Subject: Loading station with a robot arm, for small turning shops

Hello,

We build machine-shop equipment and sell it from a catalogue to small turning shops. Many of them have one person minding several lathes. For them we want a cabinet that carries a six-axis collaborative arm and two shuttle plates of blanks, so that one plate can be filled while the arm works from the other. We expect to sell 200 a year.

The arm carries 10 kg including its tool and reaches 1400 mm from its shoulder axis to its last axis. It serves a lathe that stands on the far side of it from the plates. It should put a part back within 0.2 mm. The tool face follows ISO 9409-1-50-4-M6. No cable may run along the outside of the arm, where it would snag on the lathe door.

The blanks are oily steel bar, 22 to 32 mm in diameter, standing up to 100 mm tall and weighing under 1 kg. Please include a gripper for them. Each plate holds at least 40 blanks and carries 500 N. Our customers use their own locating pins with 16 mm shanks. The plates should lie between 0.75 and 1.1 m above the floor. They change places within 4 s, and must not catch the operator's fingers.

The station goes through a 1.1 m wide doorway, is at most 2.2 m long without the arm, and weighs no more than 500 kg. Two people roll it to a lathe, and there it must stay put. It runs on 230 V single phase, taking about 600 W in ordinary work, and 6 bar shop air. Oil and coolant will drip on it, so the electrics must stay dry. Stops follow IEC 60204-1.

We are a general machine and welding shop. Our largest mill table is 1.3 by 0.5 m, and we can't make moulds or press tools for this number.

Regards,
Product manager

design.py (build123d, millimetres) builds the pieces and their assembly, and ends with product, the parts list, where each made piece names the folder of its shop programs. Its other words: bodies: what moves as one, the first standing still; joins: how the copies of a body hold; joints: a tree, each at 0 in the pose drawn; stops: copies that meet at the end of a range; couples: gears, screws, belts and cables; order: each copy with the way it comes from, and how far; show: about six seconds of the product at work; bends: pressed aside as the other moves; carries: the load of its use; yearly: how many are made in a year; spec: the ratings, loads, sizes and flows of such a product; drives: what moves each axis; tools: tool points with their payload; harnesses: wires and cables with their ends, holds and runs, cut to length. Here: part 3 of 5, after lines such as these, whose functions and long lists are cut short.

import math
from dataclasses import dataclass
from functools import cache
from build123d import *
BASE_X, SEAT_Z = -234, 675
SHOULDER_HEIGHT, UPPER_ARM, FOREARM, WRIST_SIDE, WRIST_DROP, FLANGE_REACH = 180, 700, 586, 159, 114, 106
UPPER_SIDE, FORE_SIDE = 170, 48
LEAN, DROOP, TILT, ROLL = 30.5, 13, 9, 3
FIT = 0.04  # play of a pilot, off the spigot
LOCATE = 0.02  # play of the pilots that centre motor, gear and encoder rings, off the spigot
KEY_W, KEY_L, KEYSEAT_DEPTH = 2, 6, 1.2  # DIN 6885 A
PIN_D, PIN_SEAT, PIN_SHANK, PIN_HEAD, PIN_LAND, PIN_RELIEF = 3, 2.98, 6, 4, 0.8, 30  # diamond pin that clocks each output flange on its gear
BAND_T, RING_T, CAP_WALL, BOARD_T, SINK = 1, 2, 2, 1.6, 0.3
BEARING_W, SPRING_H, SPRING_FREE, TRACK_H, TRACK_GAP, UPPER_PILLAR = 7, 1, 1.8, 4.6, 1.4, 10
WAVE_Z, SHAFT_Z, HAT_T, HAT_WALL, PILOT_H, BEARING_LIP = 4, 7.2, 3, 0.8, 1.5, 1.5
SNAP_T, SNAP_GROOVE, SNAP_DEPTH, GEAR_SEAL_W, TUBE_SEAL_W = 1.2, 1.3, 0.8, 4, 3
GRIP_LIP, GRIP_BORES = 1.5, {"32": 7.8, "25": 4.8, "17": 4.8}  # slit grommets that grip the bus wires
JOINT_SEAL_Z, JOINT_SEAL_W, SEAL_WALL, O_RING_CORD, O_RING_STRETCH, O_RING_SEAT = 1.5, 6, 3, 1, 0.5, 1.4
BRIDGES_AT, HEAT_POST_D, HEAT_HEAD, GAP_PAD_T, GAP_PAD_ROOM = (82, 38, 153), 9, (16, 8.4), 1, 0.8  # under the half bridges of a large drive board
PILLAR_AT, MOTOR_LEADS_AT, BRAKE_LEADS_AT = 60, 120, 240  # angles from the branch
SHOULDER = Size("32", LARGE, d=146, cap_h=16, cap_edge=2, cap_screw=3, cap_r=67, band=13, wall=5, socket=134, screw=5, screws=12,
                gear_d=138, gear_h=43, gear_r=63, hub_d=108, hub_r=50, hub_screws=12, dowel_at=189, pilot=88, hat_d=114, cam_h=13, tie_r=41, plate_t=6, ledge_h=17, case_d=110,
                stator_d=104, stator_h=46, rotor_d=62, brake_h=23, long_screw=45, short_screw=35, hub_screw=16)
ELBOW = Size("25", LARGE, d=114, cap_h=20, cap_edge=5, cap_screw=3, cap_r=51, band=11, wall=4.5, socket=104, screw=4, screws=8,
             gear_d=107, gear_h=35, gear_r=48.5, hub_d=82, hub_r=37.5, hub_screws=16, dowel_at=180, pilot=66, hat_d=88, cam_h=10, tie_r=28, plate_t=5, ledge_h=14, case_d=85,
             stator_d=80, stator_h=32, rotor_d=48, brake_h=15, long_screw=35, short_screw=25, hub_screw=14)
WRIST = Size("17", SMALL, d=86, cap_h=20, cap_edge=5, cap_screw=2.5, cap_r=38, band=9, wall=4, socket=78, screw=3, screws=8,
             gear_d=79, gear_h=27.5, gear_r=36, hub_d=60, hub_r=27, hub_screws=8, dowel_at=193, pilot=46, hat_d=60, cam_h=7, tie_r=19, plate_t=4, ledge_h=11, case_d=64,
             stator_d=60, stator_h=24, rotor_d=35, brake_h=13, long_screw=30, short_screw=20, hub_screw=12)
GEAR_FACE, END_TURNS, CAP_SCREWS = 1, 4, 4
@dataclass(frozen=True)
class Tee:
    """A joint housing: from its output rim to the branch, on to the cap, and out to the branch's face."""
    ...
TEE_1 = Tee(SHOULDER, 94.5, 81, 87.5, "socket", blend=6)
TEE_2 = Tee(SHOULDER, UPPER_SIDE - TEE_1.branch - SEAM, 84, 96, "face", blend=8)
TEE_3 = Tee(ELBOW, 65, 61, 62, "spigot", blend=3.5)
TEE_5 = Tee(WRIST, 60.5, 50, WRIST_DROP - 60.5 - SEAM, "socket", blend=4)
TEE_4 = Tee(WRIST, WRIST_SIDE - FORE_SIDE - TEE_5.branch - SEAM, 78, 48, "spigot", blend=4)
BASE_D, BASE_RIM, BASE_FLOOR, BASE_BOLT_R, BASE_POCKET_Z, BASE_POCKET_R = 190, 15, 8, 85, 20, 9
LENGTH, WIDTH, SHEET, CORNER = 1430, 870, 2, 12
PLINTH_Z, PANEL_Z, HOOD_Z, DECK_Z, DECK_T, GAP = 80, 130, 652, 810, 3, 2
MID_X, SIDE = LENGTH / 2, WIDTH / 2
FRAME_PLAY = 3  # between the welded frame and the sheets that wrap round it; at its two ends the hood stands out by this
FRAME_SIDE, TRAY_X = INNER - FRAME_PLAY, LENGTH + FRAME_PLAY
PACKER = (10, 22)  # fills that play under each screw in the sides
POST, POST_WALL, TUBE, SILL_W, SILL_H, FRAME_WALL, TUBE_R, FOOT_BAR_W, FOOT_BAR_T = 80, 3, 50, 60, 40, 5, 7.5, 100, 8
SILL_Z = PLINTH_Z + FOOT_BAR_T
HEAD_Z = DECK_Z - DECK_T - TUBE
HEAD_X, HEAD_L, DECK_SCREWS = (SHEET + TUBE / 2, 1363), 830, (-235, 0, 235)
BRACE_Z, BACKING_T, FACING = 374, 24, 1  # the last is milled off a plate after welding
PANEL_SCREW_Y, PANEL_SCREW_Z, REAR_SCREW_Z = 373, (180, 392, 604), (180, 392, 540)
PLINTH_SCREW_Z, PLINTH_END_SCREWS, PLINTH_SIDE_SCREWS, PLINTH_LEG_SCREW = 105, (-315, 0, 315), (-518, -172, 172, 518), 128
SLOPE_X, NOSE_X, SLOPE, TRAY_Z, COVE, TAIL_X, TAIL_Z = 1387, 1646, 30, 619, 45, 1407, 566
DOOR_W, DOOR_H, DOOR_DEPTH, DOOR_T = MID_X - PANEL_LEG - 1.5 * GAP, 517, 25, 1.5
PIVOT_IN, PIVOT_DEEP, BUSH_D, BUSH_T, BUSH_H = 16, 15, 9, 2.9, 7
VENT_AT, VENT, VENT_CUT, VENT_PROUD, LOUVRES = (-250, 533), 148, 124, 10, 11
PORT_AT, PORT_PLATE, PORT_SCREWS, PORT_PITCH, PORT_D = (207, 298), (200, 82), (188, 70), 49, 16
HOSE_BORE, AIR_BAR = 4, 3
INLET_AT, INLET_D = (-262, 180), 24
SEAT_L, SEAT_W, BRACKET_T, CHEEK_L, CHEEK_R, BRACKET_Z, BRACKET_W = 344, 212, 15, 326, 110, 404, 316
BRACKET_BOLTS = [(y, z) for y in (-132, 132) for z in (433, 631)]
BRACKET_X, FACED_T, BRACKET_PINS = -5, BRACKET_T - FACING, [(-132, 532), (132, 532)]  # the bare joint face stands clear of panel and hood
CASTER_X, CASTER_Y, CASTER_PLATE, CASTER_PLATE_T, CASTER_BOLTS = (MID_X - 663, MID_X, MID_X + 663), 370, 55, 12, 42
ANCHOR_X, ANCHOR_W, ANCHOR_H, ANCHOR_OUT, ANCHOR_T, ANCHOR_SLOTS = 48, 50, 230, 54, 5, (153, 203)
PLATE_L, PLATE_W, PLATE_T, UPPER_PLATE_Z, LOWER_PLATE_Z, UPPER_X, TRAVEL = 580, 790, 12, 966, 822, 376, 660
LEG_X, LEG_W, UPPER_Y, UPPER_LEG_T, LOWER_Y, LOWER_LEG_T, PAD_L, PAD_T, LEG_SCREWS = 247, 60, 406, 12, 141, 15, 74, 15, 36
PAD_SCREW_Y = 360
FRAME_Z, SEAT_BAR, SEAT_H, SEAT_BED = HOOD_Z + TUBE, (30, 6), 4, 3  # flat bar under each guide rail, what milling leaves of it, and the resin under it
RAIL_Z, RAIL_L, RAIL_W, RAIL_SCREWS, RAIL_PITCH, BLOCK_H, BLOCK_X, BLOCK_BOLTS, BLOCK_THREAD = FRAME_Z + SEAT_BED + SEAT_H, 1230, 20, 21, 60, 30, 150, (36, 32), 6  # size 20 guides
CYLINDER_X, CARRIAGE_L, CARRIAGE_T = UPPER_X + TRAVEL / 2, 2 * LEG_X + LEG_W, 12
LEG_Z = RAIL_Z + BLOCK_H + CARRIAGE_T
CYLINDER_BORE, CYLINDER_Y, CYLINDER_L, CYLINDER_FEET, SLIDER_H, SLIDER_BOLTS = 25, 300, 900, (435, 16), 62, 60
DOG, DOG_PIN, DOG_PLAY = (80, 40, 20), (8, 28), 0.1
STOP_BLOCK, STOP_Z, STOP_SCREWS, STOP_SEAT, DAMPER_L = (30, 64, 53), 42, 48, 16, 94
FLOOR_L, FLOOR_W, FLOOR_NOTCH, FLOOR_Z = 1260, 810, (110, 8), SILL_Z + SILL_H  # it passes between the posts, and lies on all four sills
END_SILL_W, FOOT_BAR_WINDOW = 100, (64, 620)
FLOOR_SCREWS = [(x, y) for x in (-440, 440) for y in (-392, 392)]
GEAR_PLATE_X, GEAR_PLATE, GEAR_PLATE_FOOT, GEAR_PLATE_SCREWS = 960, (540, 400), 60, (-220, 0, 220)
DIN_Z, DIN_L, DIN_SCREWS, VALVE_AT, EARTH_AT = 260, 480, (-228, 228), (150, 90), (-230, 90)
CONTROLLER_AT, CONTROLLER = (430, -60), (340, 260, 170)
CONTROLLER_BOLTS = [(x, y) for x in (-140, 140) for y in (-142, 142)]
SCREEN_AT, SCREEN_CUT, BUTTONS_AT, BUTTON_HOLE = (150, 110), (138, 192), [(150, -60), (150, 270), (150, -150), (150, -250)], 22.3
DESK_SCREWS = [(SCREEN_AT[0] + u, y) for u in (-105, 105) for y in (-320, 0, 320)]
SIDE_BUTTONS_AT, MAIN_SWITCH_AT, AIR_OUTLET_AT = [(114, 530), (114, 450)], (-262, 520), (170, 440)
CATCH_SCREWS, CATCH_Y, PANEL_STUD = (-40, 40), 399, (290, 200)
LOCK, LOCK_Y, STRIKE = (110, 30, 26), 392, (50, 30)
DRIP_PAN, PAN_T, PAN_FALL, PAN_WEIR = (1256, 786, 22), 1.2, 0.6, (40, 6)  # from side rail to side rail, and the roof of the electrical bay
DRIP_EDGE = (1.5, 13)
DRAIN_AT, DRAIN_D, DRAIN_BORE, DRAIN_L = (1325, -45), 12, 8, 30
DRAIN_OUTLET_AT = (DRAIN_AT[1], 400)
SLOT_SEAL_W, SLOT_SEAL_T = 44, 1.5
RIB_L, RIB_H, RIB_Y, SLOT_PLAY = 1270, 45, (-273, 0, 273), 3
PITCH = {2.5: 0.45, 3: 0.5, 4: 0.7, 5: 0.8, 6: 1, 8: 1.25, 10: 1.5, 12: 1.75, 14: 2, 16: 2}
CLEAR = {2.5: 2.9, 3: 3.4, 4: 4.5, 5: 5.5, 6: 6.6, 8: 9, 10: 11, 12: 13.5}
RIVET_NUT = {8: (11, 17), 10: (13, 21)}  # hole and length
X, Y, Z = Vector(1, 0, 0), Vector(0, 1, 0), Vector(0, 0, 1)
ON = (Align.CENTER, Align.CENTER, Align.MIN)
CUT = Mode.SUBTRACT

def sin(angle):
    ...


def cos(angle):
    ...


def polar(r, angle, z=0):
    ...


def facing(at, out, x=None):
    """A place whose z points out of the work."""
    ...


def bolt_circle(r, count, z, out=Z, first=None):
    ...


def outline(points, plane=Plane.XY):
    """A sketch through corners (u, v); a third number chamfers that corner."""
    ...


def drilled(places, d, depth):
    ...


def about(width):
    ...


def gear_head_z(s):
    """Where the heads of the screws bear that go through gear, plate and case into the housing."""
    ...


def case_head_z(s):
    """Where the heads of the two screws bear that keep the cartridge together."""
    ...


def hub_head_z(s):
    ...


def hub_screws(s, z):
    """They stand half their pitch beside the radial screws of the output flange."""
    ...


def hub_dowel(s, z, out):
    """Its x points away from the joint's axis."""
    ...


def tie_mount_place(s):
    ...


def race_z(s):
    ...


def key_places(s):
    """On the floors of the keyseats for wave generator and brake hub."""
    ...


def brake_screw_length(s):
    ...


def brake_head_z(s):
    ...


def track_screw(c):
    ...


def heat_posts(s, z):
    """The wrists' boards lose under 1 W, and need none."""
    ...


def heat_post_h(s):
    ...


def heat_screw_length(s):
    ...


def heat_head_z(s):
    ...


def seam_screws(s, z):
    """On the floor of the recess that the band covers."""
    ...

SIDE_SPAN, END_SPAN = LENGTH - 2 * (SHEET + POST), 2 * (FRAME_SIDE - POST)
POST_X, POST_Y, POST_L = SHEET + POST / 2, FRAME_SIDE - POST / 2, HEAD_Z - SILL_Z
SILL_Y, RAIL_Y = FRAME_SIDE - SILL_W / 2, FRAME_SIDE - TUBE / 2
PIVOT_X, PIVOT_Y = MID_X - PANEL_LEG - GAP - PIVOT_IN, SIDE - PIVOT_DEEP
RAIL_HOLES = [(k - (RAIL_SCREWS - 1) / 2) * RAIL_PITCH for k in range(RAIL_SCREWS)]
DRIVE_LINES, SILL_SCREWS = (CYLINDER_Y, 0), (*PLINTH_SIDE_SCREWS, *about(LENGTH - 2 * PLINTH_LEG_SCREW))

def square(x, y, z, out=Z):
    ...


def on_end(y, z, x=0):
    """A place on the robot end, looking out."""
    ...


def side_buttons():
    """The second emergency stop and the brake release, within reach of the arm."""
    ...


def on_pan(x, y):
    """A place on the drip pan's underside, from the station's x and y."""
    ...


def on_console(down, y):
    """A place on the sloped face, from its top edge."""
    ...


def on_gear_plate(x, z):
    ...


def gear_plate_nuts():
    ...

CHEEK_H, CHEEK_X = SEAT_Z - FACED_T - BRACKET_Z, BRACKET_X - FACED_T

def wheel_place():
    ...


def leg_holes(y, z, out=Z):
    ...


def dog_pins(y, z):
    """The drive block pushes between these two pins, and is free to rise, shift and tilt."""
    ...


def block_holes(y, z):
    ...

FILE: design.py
@cache
def make_controller():
    with BuildPart() as controller:
        Box(*CONTROLLER, align=ON)
        fillet(controller.edges().filter_by(Axis.X).group_by(Axis.Z)[-1], 5)
        Box(CONTROLLER[0], CONTROLLER[1] + 48, 3, align=ON)
        drilled([Pos(x, y, 3) for x, y in CONTROLLER_BOLTS], CLEAR[5], 3)
        with Locations(facing((0, -CONTROLLER[1] / 2, CONTROLLER[2] / 2), -Y, X)):
            with GridLocations(14, 1, 12, 1):
                Box(5, 90, 4, mode=CUT)
    return controller.part


@cache
def make_din_rail():
    half = [(12.5, 1), (12.5, 7.5), (17.5, 7.5), (17.5, 6.5), (13.5, 6.5), (13.5, 0)]
    with BuildPart() as rail:  # EN 60715 TH35-7.5
        extrude(outline([*half, *((-y, z) for y, z in reversed(half))], Plane.YZ), DIN_L / 2, both=True)
        drilled([Pos(x, 0, 1) for x in DIN_SCREWS], CLEAR[5], 1)
    return rail.part


@cache
def make_din_unit(width, height, depth):
    """A unit that hooks behind the rail's lips, with a terminal step above and below."""
    half = [(17.55, 7.5), (17.55, 6.45), (16.9, 6.45), (18.5, 3), (height / 2, 3), (height / 2, depth - 20), (22.5, depth - 20), (22.5, depth)]
    with BuildPart() as unit:
        extrude(outline([*half, *((-y, z) for y, z in reversed(half))], Plane.YZ), width / 2, both=True)
    return unit.part


@cache
def make_valve_island():
    with BuildPart() as island:
        Box(96, 60, 8, align=ON)
        Box(64, 60, 30, align=ON)
        with GridLocations(30, 1, 2, 1):
            Box(26, 60, 62, align=ON)
        drilled([Pos(x, 0, 8) for x in about(80)], CLEAR[5], 8)
    return island.part


# ---------------------------------------------------------------- parts list, places and order of assembly
PIECES, PLACES, BODIES = {}, {}, {"station": []}
JOINS, JOINTS, COUPLES, DRIVES, STOPS, BENDS, ORDER, HARNESSES = [], [], [], [], [], [], [], []
ALUMINIUM, CASTING, STEEL, SHEET_STEEL = "aluminium 6061-T6", "aluminium A356", "mild steel S235", "steel DC01"
WHITE, DARK, RED, BLACK = "white paint", "#6e6c6c paint", "#a8241e anodised aluminium", "#3c3a3a anodised aluminium"
SCREW_KINDS = {"Cap screw": "ISO4762", "Sunk screw": "ISO10642", "Button screw": "ISO7380", "Set screw": "ISO4026"}


def made(name, material, finish, **more):
    PIECES[name] = {"folder": name.lower().replace(" ", "_"), "material": material, "finish": finish, **more}
    return name


def bought(name, what, **more):
    PIECES[name] = {"bought": what, **more}
    return name


def threads(places, d, depth, male=False, pitch=None):
    return [{"male": male, "d": d, "pitch": pitch or PITCH[d], "from": spot(at), "to": spot(at, z=-depth)} for at in places]


def spot(at, x=0, y=0, z=0):
    return [round(v, 3) for v in (at * Pos(x, y, z)).position]


def way(at, x=0, y=0, z=0):
    return [round(v, 6) for v in (at * Pos(x, y, z)).position - at.position]


def copy(name, body, at):
    PLACES.setdefault(name, []).append(at)
    BODIES.setdefault(body, []).append(f"{name}-{len(PLACES[name])}")
    return BODIES[body][-1]


def fit(steps, name, body, at, side=None, travel=0, **how):
    """Places one copy, and adds the step in which it comes from that side."""
    label = copy(name, body, at)
    steps.append({"put": [label], **({"from": list(side), "travel": travel} if side else {}), **how})
    return label


def fit_group(steps, name, inner, side, travel):
    steps += [{"group": name, "steps": inner}, {"put": [f"@{name}"], "from": list(side), "travel": travel}]


def fasten(steps, kind, d, length, body, places, singly=False, room=14):
    """Cap screws are class 12.9, sunk and button screws 10.9; those of arm, tool, shuttles and door pivots are set with medium threadlocker."""
    name = bought(f"{kind} M{d}x{length}", f"{SCREW_KINDS[kind]} M{d}x{length}", finish="blackened steel")
    rows = {}
    for at in places:
        rows.setdefault((tuple(way(at, z=1)), singly and len(rows)), []).append(copy(name, body, at))
    steps += [{"put": labels, "from": list(side), "travel": length + room} for (side, _), labels in rows.items()]
    return steps[-1]["put"][-1]


def dowel(d, length):
    return bought(f"Dowel {d}x{length}", f"ISO2338 {d}x{length}")


def pillars(steps, length, body, places):
    name = bought(f"Pillar M3x{length:g}", f"hexagon spacer M3 x {length:g}, male and female", material="brass C360", finish="brass",
                  threads=threads([Pos()], 3, 5, male=True) + threads([Pos(0, 0, length)], 3, min(6, length - 0.5)))
    return [fit(steps, name, body, at, way(at, z=1), 8) for at in places]


def join(how, first, *others):
    JOINS.extend([first, other, how] for other in others)


def panel_fitting(steps, name, what, at, wall, thread, length, finish, grams):
    part = bought(name, what, material="PA6", finish=finish, grams=grams, threads=threads([Pos()], thread, length, True, 1.5))
    nut = bought(f"Lock nut M{thread}", f"lock nut M{thread} x 1.5", material="brass C360", finish="nickel", threads=threads([Pos(0, 0, 4)], thread, 4, pitch=1.5))
    label = fit(steps, part, "station", at, way(at, z=1), length + 5)
    fit(steps, nut, "station", at * Pos(0, 0, -wall - 4), way(at, z=-1), length + 12)
    return label


def clinch_nuts(steps, sheet, d, places):
    name = bought(f"Clinch nut M{d}", f"CLINCH M{d}")
    join("press", sheet, *[fit(steps, name, "station", at, way(at, z=1), 10) for at in places])


def rivet_nuts(tube, wall, d, places):
    name = bought(f"Rivet nut M{d} grip {wall}", f"knurled steel rivet nut M{d}, flush head, for a {wall} mm wall", material=STEEL, finish="zinc steel", set=True,
                  threads=threads([Pos(0, 0, -wall - 1)], d, RIVET_NUT[d][1] - wall - 1))
    join("stake", tube, *[fit(ORDER, name, "station", at, way(at, z=1), 30) for at in places])


def earth_stud(steps, on, at, body="station"):
    """A welded stud and its nut; gives the end of a wire whose lug points along x."""
    stud = fit(steps, bought("Earth stud", "welded earth stud M5 with bare collar", material=STEEL, finish="steel", threads=threads([Pos(0, 0, 11)], 5, 9, True)), body, at, way(at, z=1), 15)
    join("weld", stud, on)
    fit(steps, bought("Earth nut", "serrated flange nut DIN 6923 M5", material=STEEL, finish="zinc steel", threads=threads([Pos(0, 0, 5)], 5, 5)), body, at * Pos(0, 0, 3), way(at, z=1), 15)
    return {"on": stud, "by": "ring M5", "at": spot(at, z=2), "out": way(at, x=1), "row": way(at, z=1)}


# Frame: MIG fillet welds. As a whole it goes on no machine: the holes for rails, stops and cylinders are made with a magnetic drill.
# The robot mount (brace, backing plate and end rail, 700 x 328 x 67) is welded first, and lies flat on the mill while its face is finished.
HALF_TURN = Pos(LENGTH, 0) * Rot(0, 0, 180)
BOTH_ENDS = (Pos(), HALF_TURN)
RAIL_MID = HOOD_Z + TUBE / 2


def member(name, at, side=Z, travel=100, steps=ORDER):
    return fit(steps, made(name, STEEL, DARK), "station", at, side, travel)


foot_bars = [copy(made("Foot bar", STEEL, DARK), "station", Pos(x, 0, PLINTH_Z)) for x in CASTER_X]
ORDER.append({"put": foot_bars})
side_sills = [member("Side sill", end * Pos(MID_X, -SILL_Y, SILL_Z + SILL_H / 2)) for end in BOTH_ENDS]
posts = [[member(f"Post {hand}", end * Pos(POST_X, side * POST_Y, SILL_Z + POST_L / 2)) for hand, side in (("right", -1), ("left", 1))] for end in BOTH_ENDS]
side_posts = [(posts[0][0], posts[1][1]), (posts[1][0], posts[0][1])]
for end, pair, bar, sill, along in zip(BOTH_ENDS, posts, foot_bars[::2], side_sills, side_posts):
    join("weld", bar, *pair)
    join("weld", sill, *along, foot_bars[1])
    join("weld", member("End sill", end * Pos(SHEET + END_SILL_W / 2, 0, SILL_Z + SILL_H / 2)), *pair, bar)
END_RAIL_X, steps = (SHEET + TUBE / 2, LENGTH - SHEET - TUBE / 2), []
brace = member("Brace", Pos(SHEET + SILL_W / 2, 0, BRACE_Z + SILL_H / 2), steps=steps)
backing = member("Backing plate", Pos(BRACKET_X, 0), steps=steps)
end_rails = [member("End rail", Pos(x, 0, RAIL_MID), Z, 120, into) for x, into in zip(END_RAIL_X, (steps, ORDER))]
fit_group(ORDER, "robot mount", steps, -X, 100)
side_rails = [member("Side rail", end * Pos(MID_X, -RAIL_Y, RAIL_MID), Z, 120) for end in BOTH_ENDS]
bed_beams = [member("Bed beam", Pos(MID_X, y, RAIL_MID)) for y in about(2 * LOWER_Y)]
bearers = [member("Bearer", Pos(CYLINDER_X + x, 0, RAIL_MID - TUBE), -Z) for x in about(2 * CYLINDER_FEET[0])]
DRIP_EDGE_AT = Pos(MID_X, DRIP_EDGE[0] / 2 - FRAME_SIDE, FRAME_Z - TUBE_R + math.sqrt(TUBE_R ** 2 - (TUBE_R - DRIP_EDGE[0]) ** 2))
PAN_AT = Pos(MID_X, 0, HOOD_Z - TUBE - DRIP_PAN[2]) * Rot(0, PAN_FALL, 0) * Rot(90, 0, 0)
steps = []
drip_pan = fit(steps, made("Drip pan", SHEET_STEEL, DARK), "station", PAN_AT)
join("weld", drip_pan, fit(steps, made("Drain stub", STEEL, DARK), "station", PAN_AT * on_pan(*DRAIN_AT), -Z, 20), *bearers)
fit_group(ORDER, "drip pan", steps, -Y, WIDTH)
join("weld", brace, *posts[0], backing)
join("weld", backing, end_rails[0])
for k in range(2):
    join("weld", end_rails[k], *posts[k], *bed_beams)
    join("weld", side_rails[k], *side_posts[k], fit(ORDER, made("Drip edge", SHEET_STEEL, DARK), "station", BOTH_ENDS[k] * DRIP_EDGE_AT, Z, 20))
    join("weld", bearers[k], *side_rails, *bed_beams)
    join("weld", member("Head rail", Pos(HEAD_X[k], 0, HEAD_Z + TUBE / 2)), *posts[k])
DOOR_Z, DOORS = FLOOR_Z + BUSH_T + DOOR_H / 2, [(end, hand) for end in BOTH_ENDS for hand in (1, -1)]
BONDS = {f"door {k}": [earth_stud(ORDER, post, end * facing((MID_X - hand * SIDE_SPAN / 2, 15 - POST_Y, DOOR_Z), X * hand, -Z))]
         for k, ((end, hand), post) in enumerate(zip(DOORS, sum(side_posts, ())), 1)}
for name, end, pair in zip(("end panel", "rear panel"), BOTH_ENDS, posts):
    BONDS[name] = [earth_stud(ORDER, pair[1], end * facing((POST_X + 15, FRAME_SIDE - POST, PANEL_STUD[1]), -Y, Z))]
BONDS["hood"] = [earth_stud(ORDER, posts[1][0], facing((LENGTH - POST_X, FRAME_SIDE - POST, TAIL_Z), -Y, Z))]
BONDS["gear plate"] = [earth_stud(ORDER, "End sill-2", facing((LENGTH - POST_X, GEAR_PLATE_FOOT, FLOOR_Z), Z, -Y))]

for end, pair, side_sill, end_sill, heights in zip(BOTH_ENDS, posts, side_sills, ("End sill-1", "End sill-2"), (PANEL_SCREW_Z, REAR_SCREW_Z)):
    for post, side in zip(pair, (-1, 1)):
        rivet_nuts(post, POST_WALL, 8, [end * on_end(side * PANEL_SCREW_Y, z, SHEET) for z in heights])
        rivet_nuts(post, POST_WALL, 10, [end * facing((ANCHOR_X, side * FRAME_SIDE, z), Y * side) for z in ANCHOR_SLOTS])
    rivet_nuts(side_sill, FRAME_WALL, 8, [end * facing((MID_X + x, -FRAME_SIDE, PLINTH_SCREW_Z), -Y) for x in SILL_SCREWS])
    rivet_nuts(end_sill, POST_WALL, 8, [end * on_end(y, PLINTH_SCREW_Z, SHEET) for y in PLINTH_END_SCREWS])
# The four rail seats hang from one ground setting jig, level and parallel, while their beds harden. The tubes are then drilled and tapped
# through them, so that the rails' screws clamp seat and bed.
bought("Seat bed", "steel-filled epoxy chocking compound", material="epoxy", finish="dark grey plastic", grams=220)
for tube, y in zip([*side_rails, *bed_beams], [*about(2 * UPPER_Y), *about(2 * LOWER_Y)]):
    at = Pos(MID_X, y, FRAME_Z) * Rot(0, 0, 180 * (y > 0))
    join("glue", fit(ORDER, "Seat bed", "station", at, Z, 20), tube, fit(ORDER, made("Rail seat", STEEL, "zinc steel"), "station", at * Pos(0, 0, SEAT_BED), Z, 20))

CASTER = "heavy-duty levelling caster, steel body, 55 mm plate, 42 x 25 cast nylon wheel, 200 kg"
bought("Caster plate", CASTER, material=STEEL, finish="#5a524a steel", grams=150)
bought("Caster fork", CASTER, material=STEEL, finish="#77736e paint", grams=480)
bought("Caster wheel", CASTER, material="PA6", finish="#5c5652 plastic", grams=35)
for k, ((x, y), swivel) in enumerate(zip([(x, y) for y in about(2 * CASTER_Y) for x in CASTER_X], (0, 180, 180, 0, 180, 180)), 1):
    at, body = Pos(x, y, PLINTH_Z), f"caster {k}"
    unit = [copy("Caster plate", "station", at), copy("Caster fork", body, at * Rot(0, 0, swivel)), copy("Caster wheel", body, at * Rot(0, 0, swivel) * wheel_place())]
    ORDER.append({"put": unit, "from": [0, math.copysign(1, y), 0], "travel": 120})
    fasten(ORDER, "Cap screw", 5, 16, "station", [at * hole for hole in square(CASTER_BOLTS, CASTER_BOLTS, 3 - CASTER_PLATE_T, -Z)])
    JOINTS.append({"name": f"swivel {k}", "type": "hinge", "on": "station", "moves": body, "at": spot(at, z=-8), "axis": [0, 0, 1]})

# Electrical bay
BAY_Z = FLOOR_Z + DECK_T
GEAR_PLATE_AT, CONTROLLER_PLACE = Pos(GEAR_PLATE_X, 0, BAY_Z), Pos(*CONTROLLER_AT, BAY_Z)
DIN_UNITS = {"Earth terminals": (-213, (18, 70, 45), "three green-yellow PE terminals 4 mm2 (IEC 60947-7-2), bridged, two clamps each", 70),
             "Breaker": (-185, (36, 85, 75), "two-pole circuit breaker with finger-safe terminals, 230 V C10", 220),
             "Power supply": (-120, (40, 125, 115), "DIN rail supply with mains filter, 230 V to 24 V 5 A, short-circuit proof", 600),
             "Terminal block": (-45, (60, 70, 55), "DIN rail distribution block 24 V and 0 V, fused 2 A", 150),
             "PLC": (65, (120, 100, 82), "PLC 24 V 8 W, 14 inputs, 10 transistor outputs, two Ethernet ports", 420),
             "Safety relay": (180, (90, 100, 115), "configurable safety relay 24 V 4 W: two-channel inputs for two stops, a guard, a two-hand control and doors; eight safe outputs 2 A, two of them delayed", 400)}
steps = []
clinch_nuts(steps, fit(steps, made("Floor", SHEET_STEEL, "zinc steel"), "station", Pos(MID_X, 0, FLOOR_Z)), 5,
            [CONTROLLER_PLACE * facing((x, y, -DECK_T), -Z) for x, y in CONTROLLER_BOLTS] + [GEAR_PLATE_AT * facing((x, GEAR_PLATE_FOOT - 20, -DECK_T), -Z) for x in GEAR_PLATE_SCREWS])
ORDER += [{"group": "floor", "steps": steps}, {"put": ["@floor"], "path": [[0, 0, 20], [0, -WIDTH, 0]]}]
steps = []
gear_plate = fit(steps, made("Gear plate", SHEET_STEEL, "zinc steel"), "station", GEAR_PLATE_AT)
MAIN_EARTH = earth_stud(steps, gear_plate, GEAR_PLATE_AT * on_gear_plate(*EARTH_AT) * Rot(0, 0, 90))
BONDS["gear plate"].append(earth_stud(steps, gear_plate, GEAR_PLATE_AT * facing((-EARTH_AT[0], DECK_T, EARTH_AT[1]), Y, X)))
clinch_nuts(steps, gear_plate, 5, [GEAR_PLATE_AT * at * facing((0, 0, -DECK_T), -Z) for at in gear_plate_nuts()])
din_rail = fit(steps, bought("DIN rail", f"DIN rail TH35-7.5 x {DIN_L}", material=STEEL, finish="zinc steel"), "station", GEAR_PLATE_AT * on_gear_plate(0, DIN_Z), -Y, 20)
fasten(steps, "Button screw", 5, 8, "station", [GEAR_PLATE_AT * on_gear_plate(x, DIN_Z) * Pos(0, 0, 1) for x in DIN_SCREWS])
for name, (x, size, what, grams) in DIN_UNITS.items():
    join("snap", fit(steps, bought(name, what, material="PA6 V0", finish="light grey plastic", grams=grams), "station", GEAR_PLATE_AT * on_gear_plate(x, DIN_Z), -Y, 20), din_rail)
VALVE_PLACE = GEAR_PLATE_AT * on_gear_plate(*VALVE_AT)
fit(steps, bought("Valve island", f"manifold with filter regulator locked at {AIR_BAR} bar, soft start, two 5/3 pressure-centre valves with meter-in and meter-out throttles, "
                  "and two 3/2 brake valves, all 24 V 1 W", material=ALUMINIUM, finish="aluminium", grams=650), "station", VALVE_PLACE, -Y, 20)
fasten(steps, "Cap screw", 5, 14, "station", [VALVE_PLACE * Pos(x, 0, 8) for x in about(80)])
fit_group(ORDER, "gear plate", steps, Y, 620)
fasten(ORDER, "Button screw", 5, 10, "station", [GEAR_PLATE_AT * Pos(x, GEAR_PLATE_FOOT - 20, DECK_T) for x in GEAR_PLATE_SCREWS])
fit(ORDER, bought("Controller", "robot controller 230 V with CAN master, braking shunt and 48 V supply (1000 W, 1500 W for 3 s; it slows the arm to stay within this); "
                  "safety contactors in its drive output, fused 20 A slow, and in its brake and gate output, fused 1 A slow; an unswitched logic output, fused 1 A; "
                  "two-channel inputs for protective stop, emergency stop and brake release; safely limited joint zones and speeds", material=SHEET_STEEL, finish="dark grey paint", grams=12000),
    "station", CONTROLLER_PLACE, -Y, 550)
fasten(ORDER, "Button screw", 5, 10, "station", [CONTROLLER_PLACE * Pos(x, y, 3) for x, y in CONTROLLER_BOLTS])
fasten(ORDER, "Button screw", 5, 10, "station", [Pos(MID_X + x, y, BAY_Z) for x, y in FLOOR_SCREWS], singly=True, room=60)

# Shuttles: the upper one stands at the robot, the lower one at the console
GUIDE, CYLINDER = f"profile rail guide size 20 x {RAIL_L} with hole caps and two runner blocks with scrapers", f"rodless air cylinder, {CYLINDER_BORE} bore, {TRAVEL + 10} stroke, with a 320 N spring-applied brake that air releases"
bought("Guide rail", GUIDE, material="bearing steel 100Cr6", finish="steel", grams=2740)
bought("Guide block", GUIDE, material="bearing steel 100Cr6", finish="steel", grams=300, threads=threads(square(*BLOCK_BOLTS, BLOCK_H), 5, BLOCK_THREAD))
bought("Cylinder barrel", CYLINDER, material=ALUMINIUM, finish="aluminium", grams=3300)
bought("Cylinder slider", CYLINDER, material=ALUMINIUM, finish="aluminium", grams=480, threads=threads([Pos(x, 0, SLIDER_H) for x in about(SLIDER_BOLTS)], 6, 12))
bought("End sensor", "reed switch 24 V for cylinders, with lead", material="PA6", finish="black plastic", grams=2)
bought("Damper", "shock absorber M14 x 1.5 with stop collar", material=STEEL, finish="blackened steel", grams=80, threads=threads([Pos(0, 0, -8)], 14, DAMPER_L - 8, True, 1.5))
bought("Lock nut M14", "lock nut M14 x 1.5", material=STEEL, finish="zinc steel", threads=threads([Pos(0, 0, 4)], 14, 4, pitch=1.5))
damper_thread = threads([facing((STOP_BLOCK[0] / 2, 0, STOP_Z), X)], 14, STOP_BLOCK[0], pitch=1.5)
SHUTTLES = {"upper": (UPPER_X, UPPER_Y, CYLINDER_Y), "lower": (UPPER_X + TRAVEL, LOWER_Y, 0)}


def sensor_place(end, drive_y):
    return facing((CYLINDER_X + end * TRAVEL / 2, drive_y - 26, HOOD_Z + 38), -Y, X)


for level, (x, rail_y, drive_y) in SHUTTLES.items():
    body, carriage_z = f"{level} shuttle", RAIL_Z + BLOCK_H
    for y in about(2 * rail_y):
        unit = [copy("Guide rail", "station", Pos(MID_X, y, RAIL_Z))] + [copy("Guide block", body, Pos(x + u, y, RAIL_Z)) for u in about(2 * BLOCK_X)]
        ORDER.append({"put": unit, "from": [0, 0, 1], "travel": 120})
        for covered in (False, True):
            fasten(ORDER, "Cap screw", 5, 25, "station", [Pos(MID_X + u, y, RAIL_Z + 9) for u in RAIL_HOLES if (abs(abs(MID_X + u - x) - BLOCK_X) < 45) == covered])
        ORDER[-1]["aside"] = {runner: [math.copysign(95, MID_X - x), 0, 0] for runner in unit[1:]}
    barrel, slider = copy("Cylinder barrel", "station", Pos(CYLINDER_X, drive_y, HOOD_Z)), copy("Cylinder slider", body, Pos(x, drive_y, HOOD_Z))
    ORDER.append({"put": [barrel, slider], "from": [0, 0, 1], "travel": 170})
    fasten(ORDER, "Cap screw", 5, 12, "station", [Pos(CYLINDER_X, drive_y, HOOD_Z) * at for at in square(2 * CYLINDER_FEET[0], 2 * CYLINDER_FEET[1], 5)])
    for end in (-1, 1):
        join("glue", fit(ORDER, "End sensor", "station", sensor_place(end, drive_y), -Y, 10), barrel)
    fit(ORDER, made("Drive block", STEEL, "zinc steel"), body, Pos(x, drive_y, HOOD_Z + SLIDER_H), Z, 50)
    fasten(ORDER, "Sunk screw", 6, 30, body, [Pos(x + u, drive_y, HOOD_Z + SLIDER_H + DOG[2]) for u in about(SLIDER_BOLTS)])
    if level == "upper":
        frames = [(Pos(x, 0, carriage_z) * Rot(0, 0, turn) * Pos(0, rail_y), [0]) for turn in (0, 180)]
    else:
        frames = [(Pos(x, 0, carriage_z), about(2 * rail_y))]
    for k, (at, lines) in enumerate(frames, 1):
        steps = []
        carriage = fit(steps, made(f"{level.title()} carriage", ALUMINIUM, "aluminium"), body, at)
        if k == 1:
            join("press", carriage, *[fit(steps, dowel(*DOG_PIN), body, Pos(x, 0) * pin, Z, 40) for pin in dog_pins(drive_y, LEG_Z - DOG_PIN[1])])
        for y in lines:
            for u in about(2 * LEG_X):
                fit(steps, made(f"{level.title()} leg", ALUMINIUM, BLACK), body, at * Pos(u, y, CARRIAGE_T), Z, 20)
            fasten(steps, "Cap screw", 6, 25, body, [at * hole for hole in leg_holes(y, 0, -Z)])
        fit_group(ORDER, f"{level} carriage {k}", steps, Z, 100)
        seats = [at * hole for y in lines for hole in block_holes(y, CARRIAGE_T)]
        ORDER.append({"put": [copy(bought("Washer M5", "ISO7089 M5", finish="zinc steel"), body, seat) for seat in seats], "from": [0, 0, 1], "travel": 10})
        fasten(ORDER, "Cap screw", 5, 18, body, [seat * Pos(0, 0, 1) for seat in seats])
    travel = [UPPER_X - x, UPPER_X + TRAVEL - x]
    for rail_x, inward, limit in zip(END_RAIL_X, (1, -1), travel):
        steps, line = [], (drive_y, FRAME_Z + STOP_Z)
        fit(steps, made("Stop block", ALUMINIUM, "aluminium", threads=damper_thread), "station", Pos(rail_x, drive_y, FRAME_Z))
        damper = fit(steps, "Damper", "station", facing((x + limit - inward * CARRIAGE_L / 2, *line), X * inward), X * inward, DAMPER_L)
        fit(steps, "Lock nut M14", "station", facing((rail_x + inward * STOP_BLOCK[0] / 2, *line), X * inward), X * inward, DAMPER_L)
        fit_group(ORDER, f"{level} stop {damper[-1]}", steps, -X * inward, 130)
        fasten(ORDER, "Cap screw", 5, 25, "station", [Pos(rail_x, drive_y + v, FRAME_Z + STOP_SEAT) for v in about(STOP_SCREWS)], singly=True, room=3)
        STOPS.append({"joint": body, "at": limit, "between": [f"{level.title()} carriage-1", damper]})
    JOINTS.append({"name": body, "type": "slide", "on": "station", "moves": body, "at": [x, rail_y, RAIL_Z + 10], "axis": [1, 0, 0], "range": travel})
    DRIVES.append({"joint": body, "by": [barrel, slider], "rated": 120, "peak": 147, "speed": 250, "brake": True})  # it runs only while both start buttons are held

# Doors, plinth and panels
BAY_WIRED = len(ORDER)
for k, (end, hand) in enumerate(DOORS, 1):
    pivot, body, steps = end * Pos(MID_X - hand * PIVOT_X, -PIVOT_Y), f"door {k}", []
    if hand > 0:
        catch = fit(ORDER, bought("Door catch", "double magnetic push catch, 30 N a door", material="ABS", finish="black plastic", grams=40), "station", end * Pos(MID_X, -CATCH_Y, HOOD_Z), -Z, 20)
        fasten(ORDER, "Cap screw", 4, 20, "station", [end * facing((MID_X + x, -CATCH_Y, HOOD_Z - 12), -Z) for x in CATCH_SCREWS])
        lock = bought("Door lock", "double electromagnetic lock 24 V 4 W with door contact, 400 N a door", material=STEEL, finish="zinc steel", grams=450)
        fit(ORDER, lock, "station", end * Pos(MID_X, -LOCK_Y, BAY_Z), Z, 20)
        fasten(ORDER, "Cap screw", 5, 35, "station", [end * Pos(MID_X + x, -LOCK_Y, BAY_Z + LOCK[2]) for x in CATCH_SCREWS])
    door = fit(steps, made("Door", SHEET_STEEL, WHITE), body, pivot * Pos(0, 0, DOOR_Z) * Rot(0, 90 - 90 * hand, 0))
    for z in about(DOOR_H - 2 * DOOR_T - STRIKE[1]):
        corner = pivot * facing((hand * (DOOR_W - PIVOT_IN - DOOR_T - STRIKE[0] / 2), DOOR_DEPTH - PIVOT_DEEP, DOOR_Z + z), Y, X)
        strike = fit(steps, made("Door strike", SHEET_STEEL, WHITE), body, corner, way(end, y=1), 10)
        join("weld", strike, door)
    BONDS[body].append(earth_stud(steps, door, pivot * facing((hand * 30, DOOR_T - PIVOT_DEEP, DOOR_Z), Y, -Z), body))
    seats = [pivot * Pos(0, 0, FLOOR_Z), pivot * facing((0, 0, HOOD_Z), -Z)]
    for at in seats:
        fit(steps, made("Pivot bush", "brass C360", "brass"), "station", at, way(at, z=-1), 10)
    fit_group(ORDER, body, steps, way(end, y=-1), 60)
    fasten(ORDER, "Button screw", 5, 12, "station", [at * Pos(0, 0, BUSH_H) for at in seats])
    JOINTS.append({"name": body, "type": "hinge", "on": "station", "moves": body, "at": spot(pivot, z=DOOR_Z), "axis": [0, 0, -hand], "range": [0, 98], "holds_by": [catch, strike]})
    STOPS.append({"joint": body, "at": 0, "between": [strike, catch]})
# The coated frame is measured, and each packer is picked to leave its sheet flat
bought("Packer", f"shim washer {PACKER[0]} x {PACKER[1]} with adhesive back, from a set of 0.5 to {2 * FRAME_PLAY} thick", material=STEEL, finish="zinc steel")
for end, sill, pair in zip(BOTH_ENDS, side_sills, side_posts):
    seats = [(sill, MID_X + x, PLINTH_SCREW_Z) for x in SILL_SCREWS] + [(post, x, z) for post, x in zip(pair, (ANCHOR_X, LENGTH - ANCHOR_X)) for z in ANCHOR_SLOTS]
    for tube, x, z in seats:
        join("glue", fit(ORDER, "Packer", "station", end * facing((x, -FRAME_SIDE, z), -Y), way(end, y=-1), 10), tube)
for end in BOTH_ENDS:
    fit(ORDER, made("Plinth end", SHEET_STEEL, DARK), "station", end * Pos(0, 0, PLINTH_Z), way(end, x=-1), 180)
    fit(ORDER, made("Plinth side", SHEET_STEEL, DARK), "station", end * facing((MID_X, -SIDE, PLINTH_SCREW_Z), -Y, X), way(end, y=-1), 20)
    fasten(ORDER, "Button screw", 8, 16, "station", [end * on_end(y, PLINTH_SCREW_Z) for y in PLINTH_END_SCREWS])
    fasten(ORDER, "Button screw", 8, 20, "station", [end * facing((MID_X + x, -SIDE, PLINTH_SCREW_Z), -Y) for x in PLINTH_SIDE_SCREWS]
           + [end * facing((PLINTH_LEG_SCREW, side * SIDE, PLINTH_SCREW_Z), Y * side) for side in (-1, 1)])
steps = []
PORTS = [on_end(*PORT_AT, -SHEET) * Pos(x, 0) for x in (-PORT_PITCH, 0, PORT_PITCH)]
end_panel = fit(steps, made("End panel", SHEET_STEEL, WHITE), "station", Pos())
BONDS["end panel"].append(earth_stud(steps, end_panel, facing((SHEET, *PANEL_STUD), X, Z)))
clinch_nuts(steps, end_panel, 4, [on_end(*PORT_AT) * at for at in square(*PORT_SCREWS, -SHEET, -Z)])
join("snap", fit(steps, bought("Filter fan", "filter fan 148 x 148, 24 V 6 W", material="ABS V0", finish="#8a8e92 plastic", grams=450), "station", on_end(*VENT_AT), -X, 70), end_panel)
fit(steps, made("Port plate", SHEET_STEEL, WHITE), "station", on_end(*PORT_AT), -X, 20)
fasten(steps, "Button screw", 4, 8, "station", [on_end(*PORT_AT) * at for at in square(*PORT_SCREWS, SHEET)])
panel_fitting(steps, "Guard socket", "M12 panel socket, four poles, M16, with a bridging cap: for an outside stop or scanner", PORTS[0], SHEET, PORT_D, 16, "black plastic", 15)
panel_fitting(steps, "Pendant socket", "M12 panel socket, eight poles, M16, with a bridging cap: for the enabling pendant", PORTS[1], SHEET, PORT_D, 16, "black plastic", 15)
panel_fitting(steps, "Air inlet", "bulkhead push-in fitting M16 for 6 mm hose", PORTS[2], SHEET, PORT_D, 25, "black plastic", 15)
panel_fitting(steps, "Mains inlet", "locking panel inlet 250 V 16 A, three shrouded tabs, M24", on_end(*INLET_AT), SHEET, INLET_D, 30, "black plastic", 25)
fit_group(ORDER, "end panel", steps, -X, 170)
fasten(ORDER, "Button screw", 8, 16, "station", [on_end(y, z) for y in about(2 * PANEL_SCREW_Y) for z in PANEL_SCREW_Z])
STOP_BUTTON = ("Emergency stop", "emergency stop button 22 mm, two break contacts 24 V 3 A")
RELEASE_BUTTON = ("Brake release", "key switch 22 mm with spring return, two make contacts 24 V 3 A")
for button, at, finish in zip((STOP_BUTTON, RELEASE_BUTTON), side_buttons(), ("red plastic", "black plastic")):
    panel_fitting(ORDER, *button, at, SHEET, 22, 40, finish, 45)
    ORDER[-1] = {"put": ORDER[-1]["put"], "path": [[0, -210, 0], [LENGTH, 0, 0]]}
steps = []
BONDS["rear panel"].append(earth_stud(steps, fit(steps, made("Rear panel", SHEET_STEEL, WHITE), "station", HALF_TURN), HALF_TURN * facing((SHEET, *PANEL_STUD), X, Z)))
MAIN_SWITCH = facing((LENGTH, *MAIN_SWITCH_AT), X, Y)
panel_fitting(steps, "Main switch", "lockable rotary isolator, two poles 230 V 20 A, shrouded terminals, 22 mm", MAIN_SWITCH, SHEET, 22, 40, "red plastic", 90)
DRAIN_OUTLET = facing((LENGTH, *DRAIN_OUTLET_AT), X, Y)
panel_fitting(steps, "Drain outlet", f"bulkhead push-in fitting M22 for {DRAIN_D} mm hose: to the machine tool's coolant return", DRAIN_OUTLET, SHEET, 22, 25, "black plastic", 30)
join("snap", fit(steps, bought("Outlet filter", "outlet grille with filter mat 148 x 148", material="ABS V0", finish="#8a8e92 plastic", grams=150), "station",
                 facing((LENGTH, *AIR_OUTLET_AT), X, Y), X, 40), "Rear panel-1")
fit_group(ORDER, "rear panel", steps, X, 170)
fasten(ORDER, "Button screw", 8, 16, "station", [HALF_TURN * on_end(y, z) for y in about(2 * PANEL_SCREW_Y) for z in REAR_SCREW_Z])

# Hood: stitch welded from inside, its outer seams dressed
steps, CONSOLE_AT = [], Pos(SLOPE_X, 0, DECK_Z)
deck = fit(steps, made("Deck", SHEET_STEEL, WHITE), "station", Pos(0, 0, DECK_Z - DECK_T))
join("weld", deck, *[fit(steps, made("Deck rib", SHEET_STEEL, WHITE), "station", Pos(sum(HEAD_X) / 2, y, DECK_Z - DECK_T), -Z, 20) for y in RIB_Y])
fascias = [fit(steps, made(f"Fascia {hand}", SHEET_STEEL, WHITE), "station", Pos(), Y * side, 50) for hand, side in (("right", -1), ("left", 1))]
join("weld", deck, *fascias)
join("weld", fit(steps, made("Console", SHEET_STEEL, WHITE), "station", CONSOLE_AT, X, 280), *fascias, deck)
join("weld", fit(steps, made("Console tray", SHEET_STEEL, WHITE), "station", Pos(TRAY_X, 0, TRAY_Z), -Z, 70), *fascias)
BONDS["hood"].append(earth_stud(steps, "Console tray-1", facing((TRAY_X + COVE + 12, PANEL_STUD[0], TRAY_Z + SHEET), Z, -X)))
clinch_nuts(steps, "Console-1", 4, [CONSOLE_AT * on_console(*at) * facing((0, 0, -SHEET), -Z) for at in DESK_SCREWS])
for level, (_, rail_y, _) in SHUTTLES.items():
    name = bought(f"Slot seal {level}", f"self-adhesive double lip strip {SLOT_SEAL_W} x {SLOT_SEAL_T}, oil-proof", material="rubber NBR", finish="black rubber")
    for y in about(2 * rail_y):
        lips = fit(steps, name, "station", Pos(CYLINDER_X, y, DECK_Z - DECK_T), -Z, 20)
        join("glue", lips, deck)
        BENDS += [[lips, f"{level.title()} leg-{k}"] for k, at in enumerate(PLACES[f"{level.title()} leg"], 1) if at.position.Y * y > 0]
fit_group(ORDER, "hood", steps, Z, 400)
for x in HEAD_X:
    for y in DECK_SCREWS:
        fit(ORDER, bought("Wide washer M5", "thick washer DIN 7349, 5.3 x 15 x 2", material=STEEL, finish="zinc steel"), "station", Pos(x, y, DECK_Z), Z, 10)
fasten(ORDER, "Button screw", 5, 12, "station", [Pos(x, y, DECK_Z + 2) for x in HEAD_X for y in DECK_SCREWS])
steps, DESK = [], CONSOLE_AT * on_console(0, 0) * Pos(0, 0, SHEET)
desk = fit(steps, made("Console panel", SHEET_STEEL, WHITE), "station", DESK * Pos(0, 0, -SHEET))
join("snap", fit(steps, bought("Touch screen", "7 inch touch panel 24 V 7 W, Ethernet", material="ABS", finish="black plastic", grams=600), "station", DESK * Pos(*SCREEN_AT), way(DESK, z=1), 45), desk)
START_BUTTON = ("Start button", "shrouded push button 22 mm, one make and one break contact 24 V 3 A", "green plastic")
for (name, what, finish), at in zip([START_BUTTON, START_BUTTON, ("Halt button", "flush push button 22 mm, one break contact 24 V 3 A", "black plastic"), (*STOP_BUTTON, "red plastic")], BUTTONS_AT):
    panel_fitting(steps, name, what, DESK * Pos(*at), SHEET, 22, 40, finish, 45)
fit_group(ORDER, "console panel", steps, way(DESK, z=1), 60)
fasten(ORDER, "Button screw", 4, 8, "station", [DESK * Pos(*at) for at in DESK_SCREWS])

# Stock plates
for x in about(2 * LEG_X):
    for turn in (0, 180):
        at = Pos(UPPER_X + x, 0, UPPER_PLATE_Z - PAD_T) * Rot(0, 0, turn) * Pos(0, -UPPER_Y)
        fit(ORDER, made("Pad", ALUMINIUM, BLACK), "upper shuttle", at, Z, 20)
        fasten(ORDER, "Cap screw", 5, 20, "upper shuttle", [at * Pos(u, 0, PAD_T - 5.5) for u in about(LEG_SCREWS)])
for level, z, screw_y in (("lower", LOWER_PLATE_Z, LOWER_Y), ("upper", UPPER_PLATE_Z, PAD_SCREW_Y)):
    at = Pos(SHUTTLES[level][0], 0, z)
    fit(ORDER, made(f"{level.title()} plate", ALUMINIUM, BLACK), f"{level} shuttle", at, Z, 20)
    fasten(ORDER, "Sunk screw", 6, 25, f"{level} shuttle", [at * hole for y in about(2 * screw_y) for hole in leg_holes(y, PLATE_T)])

# Floor anchors and robot bracket: MIG fillet welds; the seat and both joint faces are milled afterwards and left bare
for k, at in enumerate([end * Pos(x, -SIDE) for end in BOTH_ENDS for x in (ANCHOR_X, LENGTH - ANCHOR_X)], 1):
    steps = []
    join("weld", fit(steps, made("Anchor foot", STEEL, WHITE), "station", at), fit(steps, made("Anchor", STEEL, WHITE), "station", at, Z, 20))
    fit_group(ORDER, f"anchor {k}", steps, way(at, y=-1), 30)
    fasten(ORDER, "Button screw", 10, 25, "station", [at * facing((0, -ANCHOR_T, z), -Y) for z in ANCHOR_SLOTS])
join("press", backing, *[fit(ORDER, dowel(10, 24), "station", on_end(*at, BRACKET_X + 16), -X, 30) for at in BRACKET_PINS])
steps, SEAT = [], Pos(BASE_X, 0, SEAT_Z)
bracket_flange = fit(steps, made("Bracket flange", STEEL, WHITE), "station", Pos(CHEEK_X, 0))
cheeks = [fit(steps, made("Cheek", STEEL, WHITE), "station", facing((CHEEK_X, y, BRACKET_Z), -Y, X), -X, 20) for y in about(SEAT_W - BRACKET_T)]
seat_plate = fit(steps, made("Seat plate", STEEL, WHITE), "station", SEAT, Z, 20)
join("weld", bracket_flange, *cheeks)
join("weld", seat_plate, *cheeks, bracket_flange)
join("press", seat_plate, *[fit(steps, dowel(8, 20), "station", SEAT * at, Z, 20) for at in bolt_circle(BASE_BOLT_R, 2, -12)])
fit_group(ORDER, "bracket", steps, -X, 30)
fasten(ORDER, "Cap screw", 12, 30, "station", [on_end(y, z, CHEEK_X + 8) for y, z in BRACKET_BOLTS])


# ---------------------------------------------------------------- the arm, from the base outward
UP_ARM, ON_FOREARM = Vector(-sin(LEAN), 0, cos(LEAN)), Vector(cos(DROOP), 0, -sin(DROOP))
DOWN_WRIST, TO_TOOL = Vector(-sin(TILT), 0, -cos(TILT)), Vector(cos(TILT), 0, -sin(TILT))
TOOL_UP = -DOWN_WRIST * cos(ROLL) - Y * sin(ROLL)
CENTRE_1 = Vector(BASE_X, 0, SEAT_Z + SHOULDER_HEIGHT)
CENTRE_2 = CENTRE_1 + Y * UPPER_SIDE
CENTRE_3 = CENTRE_2 + UP_ARM * UPPER_ARM
CENTRE_4 = CENTRE_3 + Y * (FORE_SIDE - UPPER_SIDE) + ON_FOREARM * FOREARM
CENTRE_5 = CENTRE_4 + Y * (WRIST_SIDE - FORE_SIDE)
CENTRE_6 = CENTRE_5 + DOWN_WRIST * WRIST_DROP
TOOL = facing(CENTRE_6 + TO_TOOL * FLANGE_REACH, TO_TOOL, TOOL_UP)
LINKS = ("station", "shoulder", "upper arm", "forearm", "wrist 1", "wrist 2", "hand")
# Ratio; the gear's permissible average torque in N m, which motor x ratio x 0.75 exceeds, and its repeated peak torque; degrees a second
GEARING = {SHOULDER: (121, 281, 459, 120), ELBOW: (121, 140, 217, 180), WRIST: (101, 31, 70, 180)}
MOTOR_NM, BRAKE_NM, TILT_NM = {SHOULDER: 3.5, ELBOW: 1.6, WRIST: 0.5}, {SHOULDER: 3.5, ELBOW: 1.7, WRIST: 0.6}, {SHOULDER: 580, ELBOW: 258, WRIST: 124}
GRAMS = {SHOULDER: (1000, 1330, 230, 380, 1330, 535, 400, 36, 6), ELBOW: (430, 580, 120, 180, 555, 155, 250, 22, 6), WRIST: (220, 230, 55, 65, 220, 60, 100, 12, 2)}


@dataclass
class Joint:
    """An axis: its housing's centre, the ways to its cap and branch, the way its leads leave the output flange, and its angle and limit."""
    number: int
    tee: Tee
    centre: Vector
    to_cap: Vector
    to_branch: Vector
    to_leads: Vector
    axis: Vector
    angle: float
    limit: float

    def __post_init__(self):
        rim, links = self.centre - self.to_cap * self.tee.front, LINKS[self.number - 1:self.number + 1]
        self.name, self.size, self.parts = f"J{self.number}", self.tee.size, {}
        self.at, self.out = facing(rim, self.to_cap, self.to_branch), facing(rim, self.to_cap, self.to_leads)
        self.driven, self.carrier = links if self.number < 3 else links[::-1]  # the first two housings ride on their own outputs


# On this bracket the shoulder would meet the hood at 135 degrees of J1. The controller's safety zone keeps automatic work within 110, from where even a brake stop
# from full speed (13 degrees with its lag) leaves 30 mm for a finger. Beyond it J1 only creeps, at 10 degrees a second with the pendant held, and stops in 0.3 degrees.
AXES = [Joint(1, TEE_1, CENTRE_1, Z, Y, polar(1, 30), Z, -90, 133),
        Joint(2, TEE_2, CENTRE_2, Y, UP_ARM, Z, Y, -LEAN, 175),
        Joint(3, TEE_3, CENTRE_3, Y, -UP_ARM, ON_FOREARM, Y, 90 + DROOP + LEAN, 160),
        Joint(4, TEE_4, CENTRE_4, -Y, -ON_FOREARM, -DOWN_WRIST, Y, 90 + TILT - DROOP, 175),
        Joint(5, TEE_5, CENTRE_5, -DOWN_WRIST, -Y, -TO_TOOL, DOWN_WRIST, 90, 175),
        Joint(6, TEE_5, CENTRE_6, -TO_TOOL, -DOWN_WRIST, TOOL_UP, TO_TOOL, ROLL, 175)]
HOUSINGS = {TEE_1: "Base joint housing", TEE_2: "Shoulder housing", TEE_3: "Elbow housing", TEE_4: "Forearm housing", TEE_5: "Wrist housing"}


def encoder_ring(steps, name, j, body, z, bore):
    """A ring on a close seat against a shoulder, locked by a set screw."""
    c, ring, at = j.size.core, [], j.at * Pos(0, 0, z)
    fit(ring, bought(name, f"two-track magnetic nonius encoder ring {c.track_d} x {bore}, for a set screw", material="stainless steel 430", finish="black",
                     threads=threads([track_screw(c)], 3, (c.track_d - bore) / 2)), body, at)
    fasten(ring, "Set screw", 3, 6, body, [at * facing(((bore - LOCATE) / 2 + 6, 0, TRACK_H / 2), X)])
    fit_group(steps, f"{j.name} {name.lower()}", ring, j.to_cap, 20)

def cartridge(j):
    """Motor, gear, brake and motor encoder of one joint, built on the bench. Keys carry the torque; retaining compound holds the two hubs along the shaft."""
    s, c, part, fixed, spinning = j.size, j.size.core, j.parts, j.carrier, f"{j.name} rotor"
    back, front, level = j.to_cap, -j.to_cap, lambda z: j.at * Pos(0, 0, z)
    ratio, grams = GEARING[s][0], iter(GRAMS[s])
    gear = f"high-torque strain wave reducer size {s.name}, {ratio}:1, hat type with keyed hub and sealed crossed roller bearing for {TILT_NM[s]} N m of tilt"
    motor, brake = f"frameless servo motor {s.stator_d} x {s.stator_h}, 48 V {MOTOR_NM[s]} N m", f"spring-applied brake {BRAKE_NM[s]} N m, 48 V 6 W"
    for name, what, finish in (("Gear case", gear, "steel"), ("Circular spline", gear, "steel"), ("Flexspline", gear, "steel"), ("Wave generator", gear, "steel"), ("Stator", motor, "copper"),
                               ("Rotor", motor, "nickel"), ("Brake", brake, "blackened steel"), ("Brake hub", brake, "steel"), ("Brake disc", brake, "steel")):
        bought(f"{name} {s.name}", what, material="alloy steel 42CrMo4", finish=finish, grams=next(grams))
    PIECES[f"Circular spline {s.name}"]["threads"] = threads(hub_screws(s, GEAR_FACE), s.screw, 2 * s.screw)
    bearing = f"sealed deep groove ball bearing {c.bearing} 2RS, {c.shaft} x {c.bearing_d} x {BEARING_W}"
    inner, outer = (bought(f"Bearing {c.bearing} {ring}", bearing, material="bearing steel 100Cr6", finish="steel") for ring in ("inner", "outer"))

    rotor = []
    shaft = fit(rotor, made(f"Motor shaft {s.name}", "alloy steel 42CrMo4", "steel"), spinning, j.at)
    part["rotor"] = fit(rotor, f"Rotor {s.name}", spinning, level(s.stator_z), back, 100)
    join("glue", part["rotor"], shaft)
    front_rings, rear_rings = ([copy(inner, spinning, level(z)), copy(outer, fixed, level(z))] for z in (s.front_bearing_z, s.rear_bearing_z))
    rotor.append({"put": rear_rings, "from": list(back), "travel": 50})
    join("press", shaft, front_rings[0], rear_rings[0])

    shield = []
    plate = fit(shield, made(f"Bearing plate {s.name}", ALUMINIUM, "aluminium"), fixed, j.at)
    shield.append({"put": front_rings, "from": list(front), "travel": 20})
    fit(shield, bought(f"Snap ring {c.bearing_d}", f"flat wire snap ring for a {c.bearing_d} mm bore, {SNAP_T} thick", material="spring steel", finish="blackened steel"),
        fixed, level(s.front_bearing_z - SNAP_T), in_place="opened")
    seal = bought(f"Gear seal {c.name}", f"shaft seal {c.shaft + 5} x {c.bearing_d} x {GEAR_SEAL_W}", material="rubber NBR", finish="black rubber")
    join("press", fit(shield, seal, fixed, level(s.gear_seal_z), front, 10), plate)

    steps = []
    part["case"] = fit(steps, made(f"Motor case {s.name}", ALUMINIUM, "aluminium"), fixed, j.at)
    part["stator"] = fit(steps, f"Stator {s.name}", fixed, level(s.stator_z), front, 60)
    join("glue", part["stator"], part["case"])  # epoxy: warm, the case outgrows any shrink fit
    fit(steps, bought(f"Wave spring {c.bearing}", f"wave spring washer for {c.bearing_d} mm bearings, free height {SPRING_FREE}", material="spring steel", finish="steel"),
        fixed, level(s.rear_bearing_z + BEARING_W), front, 70)
    fit_group(steps, spinning, rotor, front, 100)
    fit_group(steps, f"{j.name} bearing plate", shield, front, 50)
    key = bought("Shaft key", f"parallel key DIN 6885 A {KEY_W} x {KEY_W} x {KEY_L}", material="carbon steel C45", finish="steel")
    join("glue", shaft, *[fit(steps, key, spinning, j.at * at, j.to_branch, 10) for at in key_places(s)])
    part["output"], wave = copy(f"Circular spline {s.name}", j.driven, j.out), copy(f"Wave generator {s.name}", spinning, j.at)
    unit = [{"put": [copy(f"Gear case {s.name}", fixed, j.at), copy(f"Flexspline {s.name}", fixed, j.at), part["output"], wave]}]
    seal = bought(f"Tube seal {c.name}", f"shaft seal {c.tube} x {c.shaft - 1} x {TUBE_SEAL_W}", material="rubber NBR", finish="black rubber")
    join("press", fit(unit, seal, spinning, level(WAVE_Z), front, 20), wave)
    fit_group(steps, f"{j.name} gear", unit, front, 50)
    join("glue", wave, shaft)
    fasten(steps, "Cap screw", s.screw, s.short_screw, fixed, [j.at * at for at in bolt_circle(s.gear_r, 2, case_head_z(s), -Z)])
    join("glue", fit(steps, f"Brake hub {s.name}", spinning, level(s.brake_z), back, 40), shaft)
    part["brake"], disc = copy(f"Brake {s.name}", fixed, level(s.brake_z)), copy(f"Brake disc {s.name}", spinning, level(s.brake_z))
    steps.append({"put": [part["brake"], disc], "from": list(back), "travel": 40})
    fasten(steps, "Cap screw", c.brake_screw, brake_screw_length(s), fixed, [j.at * at for at in bolt_circle(c.brake_r, 3, s.brake_z + brake_head_z(s), first=30)])
    encoder_ring(steps, f"Motor encoder ring {c.name}", j, spinning, s.track_z, c.shaft - 2)
    part["pillars"] = pillars(steps, s.reader_z - s.brake_z, fixed, [j.at * at for at in bolt_circle(c.pillar_r, 3, s.brake_z, first=PILLAR_AT)])
    part["reader"] = fit(steps, made(f"Encoder board {c.name}", "FR4", "green"), fixed, level(s.reader_z), back, 15)
    part["upper pillars"] = pillars(steps, UPPER_PILLAR, fixed, [j.at * at for at in bolt_circle(c.pillar_r, 3, s.reader_z + BOARD_T, first=PILLAR_AT)])
    JOINTS.append({"name": spinning, "type": "hinge", "on": fixed, "moves": spinning, "at": spot(j.at, z=s.stator_z), "axis": list(j.axis)})
    COUPLES.append({"follows": spinning, "drive": j.name, "ratio": -ratio if j.number < 3 else ratio, "between": [wave, part["output"]], "unit": True})
    return steps


def joint_unit(j, side):
    """One complete joint in its housing, brought to the arm from that side."""
    s, c, part, back, front, steps = j.size, j.size.core, j.parts, j.to_cap, -j.to_cap, []
    JOINTS.append({"name": j.name, "type": "hinge", "on": LINKS[j.number - 1], "moves": LINKS[j.number], "at": spot(j.at, z=race_z(s)), "axis": list(j.axis),
                   "range": [-j.limit - j.angle, j.limit - j.angle]})
    part["housing"] = fit(steps, made(HOUSINGS[j.tee], CASTING, WHITE), j.carrier, j.at)
    fit_group(steps, f"{j.name} cartridge", cartridge(j), front, 160)
    fasten(steps, "Cap screw", s.screw, s.long_screw, j.carrier, [j.at * at for at in bolt_circle(s.gear_r, s.screws, gear_head_z(s), -Z)])
    seal = bought(f"Joint seal {s.name}", f"shaft seal {s.hub_d} x {s.seal_d} x {JOINT_SEAL_W}", material="rubber NBR", finish="black rubber")
    join("press", fit(steps, seal, j.carrier, j.at * Pos(0, 0, JOINT_SEAL_Z), front, 15), part["housing"])
    output = []
    flange = fit(output, made(f"Output flange {s.name}", "aluminium 7075-T6", "aluminium"), j.driven, j.out)
    pin = bought("Diamond pin", f"hardened diamond locating pin, press-fit shank {PIN_D} x {PIN_SHANK}, head {PIN_D - FIT:g} x {PIN_HEAD}", material="tool steel O1", finish="steel")
    join("press", fit(output, pin, j.driven, j.out * hub_dowel(s, GEAR_FACE, Z), back, 15), flange)  # the bare flange lies on the anvil; the pilot centres it, and the pin only clocks it
    tube = fit(output, made(f"Output tube {s.name}", ALUMINIUM, "#74787a anodised aluminium"), j.driven, j.out * Pos(0, 0, s.tube_z), back, 25)
    join("press", tube, flange)
    o_ring = bought(f"O-ring {s.pilot}", f"ORING {s.pilot - O_RING_STRETCH}x{O_RING_CORD}", material="rubber NBR", finish="black rubber")
    join("press", fit(output, o_ring, j.driven, j.out * Pos(0, 0, GEAR_FACE + O_RING_CORD / 2), back, 160), flange)  # stretched over the pilot
    fit_group(steps, f"{j.name} output", output, front, 170)
    fasten(steps, "Cap screw", s.screw, s.hub_screw, j.driven, [j.out * at for at in hub_screws(s, hub_head_z(s))])
    part["tie"] = fit(steps, bought("Tie mount", "screw-down cable tie mount", material="PA6", finish="white plastic"), j.driven, j.out * tie_mount_place(s), front, 10)
    fasten(steps, "Button screw", 3, 6, j.driven, [j.out * tie_mount_place(s) * Pos(0, 9, 1)])
    encoder_ring(steps, f"Output encoder ring {c.name}", j, j.driven, s.output_track_z, c.tube - 1)
    for at in heat_posts(s, s.brake_z):
        post = fit(steps, made(f"Heat post {s.name}", ALUMINIUM, "aluminium"), j.carrier, j.at * at, back, 70)
        fasten(steps, "Cap screw", 3, heat_screw_length(s), j.carrier, [j.at * at * Pos(0, 0, heat_head_z(s))])
        pad = bought("Gap pad", f"self-adhesive insulating thermal pad {HEAT_HEAD[0]} x {GAP_PAD_T}, 5 W/mK", material="silicone", finish="light blue rubber")
        join("glue", fit(steps, pad, j.carrier, j.at * at * Pos(0, 0, heat_post_h(s)), back, 30), post)
    drive_at = j.at * Pos(0, 0, s.drive_z)
    part["drive"] = fit(steps, made(f"Drive board {c.name}", "FR4", "green"), j.carrier, drive_at, back, 40)
    fasten(steps, "Button screw", 3, 6, j.carrier, [j.at * at for at in bolt_circle(c.pillar_r, 3, s.drive_z + BOARD_T, first=PILLAR_AT)])
    grommet = bought(f"Bus grommet {s.name}", f"slit rubber grommet for a {c.plug_hole} mm hole, {GRIP_BORES[s.name]} bore", material="rubber NBR", finish="black rubber")
    part["grommet"] = fit(steps, grommet, j.carrier, drive_at, back, 10)
    join("press", part["grommet"], part["drive"])
    fit_group(ORDER, j.name, steps, side, 40)
    _, rated, peak, speed = GEARING[s]
    DRIVES.append({"joint": j.name, "by": [part["stator"], part["rotor"]], "rated": rated, "peak": peak, "speed": speed, "brake": True})


def close_seam(s, body, on, at, length):
    """A ring of radial screws, and the band that is bedded over them in silicone sealant; the band lies above at."""
    fasten(ORDER, "Sunk screw", s.screw, length, body, [at * hole * Pos(0, 0, -SINK) for hole in seam_screws(s, s.band / 2)])
    band = made("Base band", "silicone", "#b4b6b8 rubber", folder=f"seam_band_{s.name}") if body == "station" else made(f"Seam band {s.name}", "silicone", "white rubber")
    join("glue", fit(ORDER, band, body, at, in_place="opened"), on)


def close_joint(j, on):
    close_seam(j.size, j.driven, on, j.out * Pos(0, 0, j.size.flange_z), {5: 16, 4: 12, 3: 10}[j.size.screw])
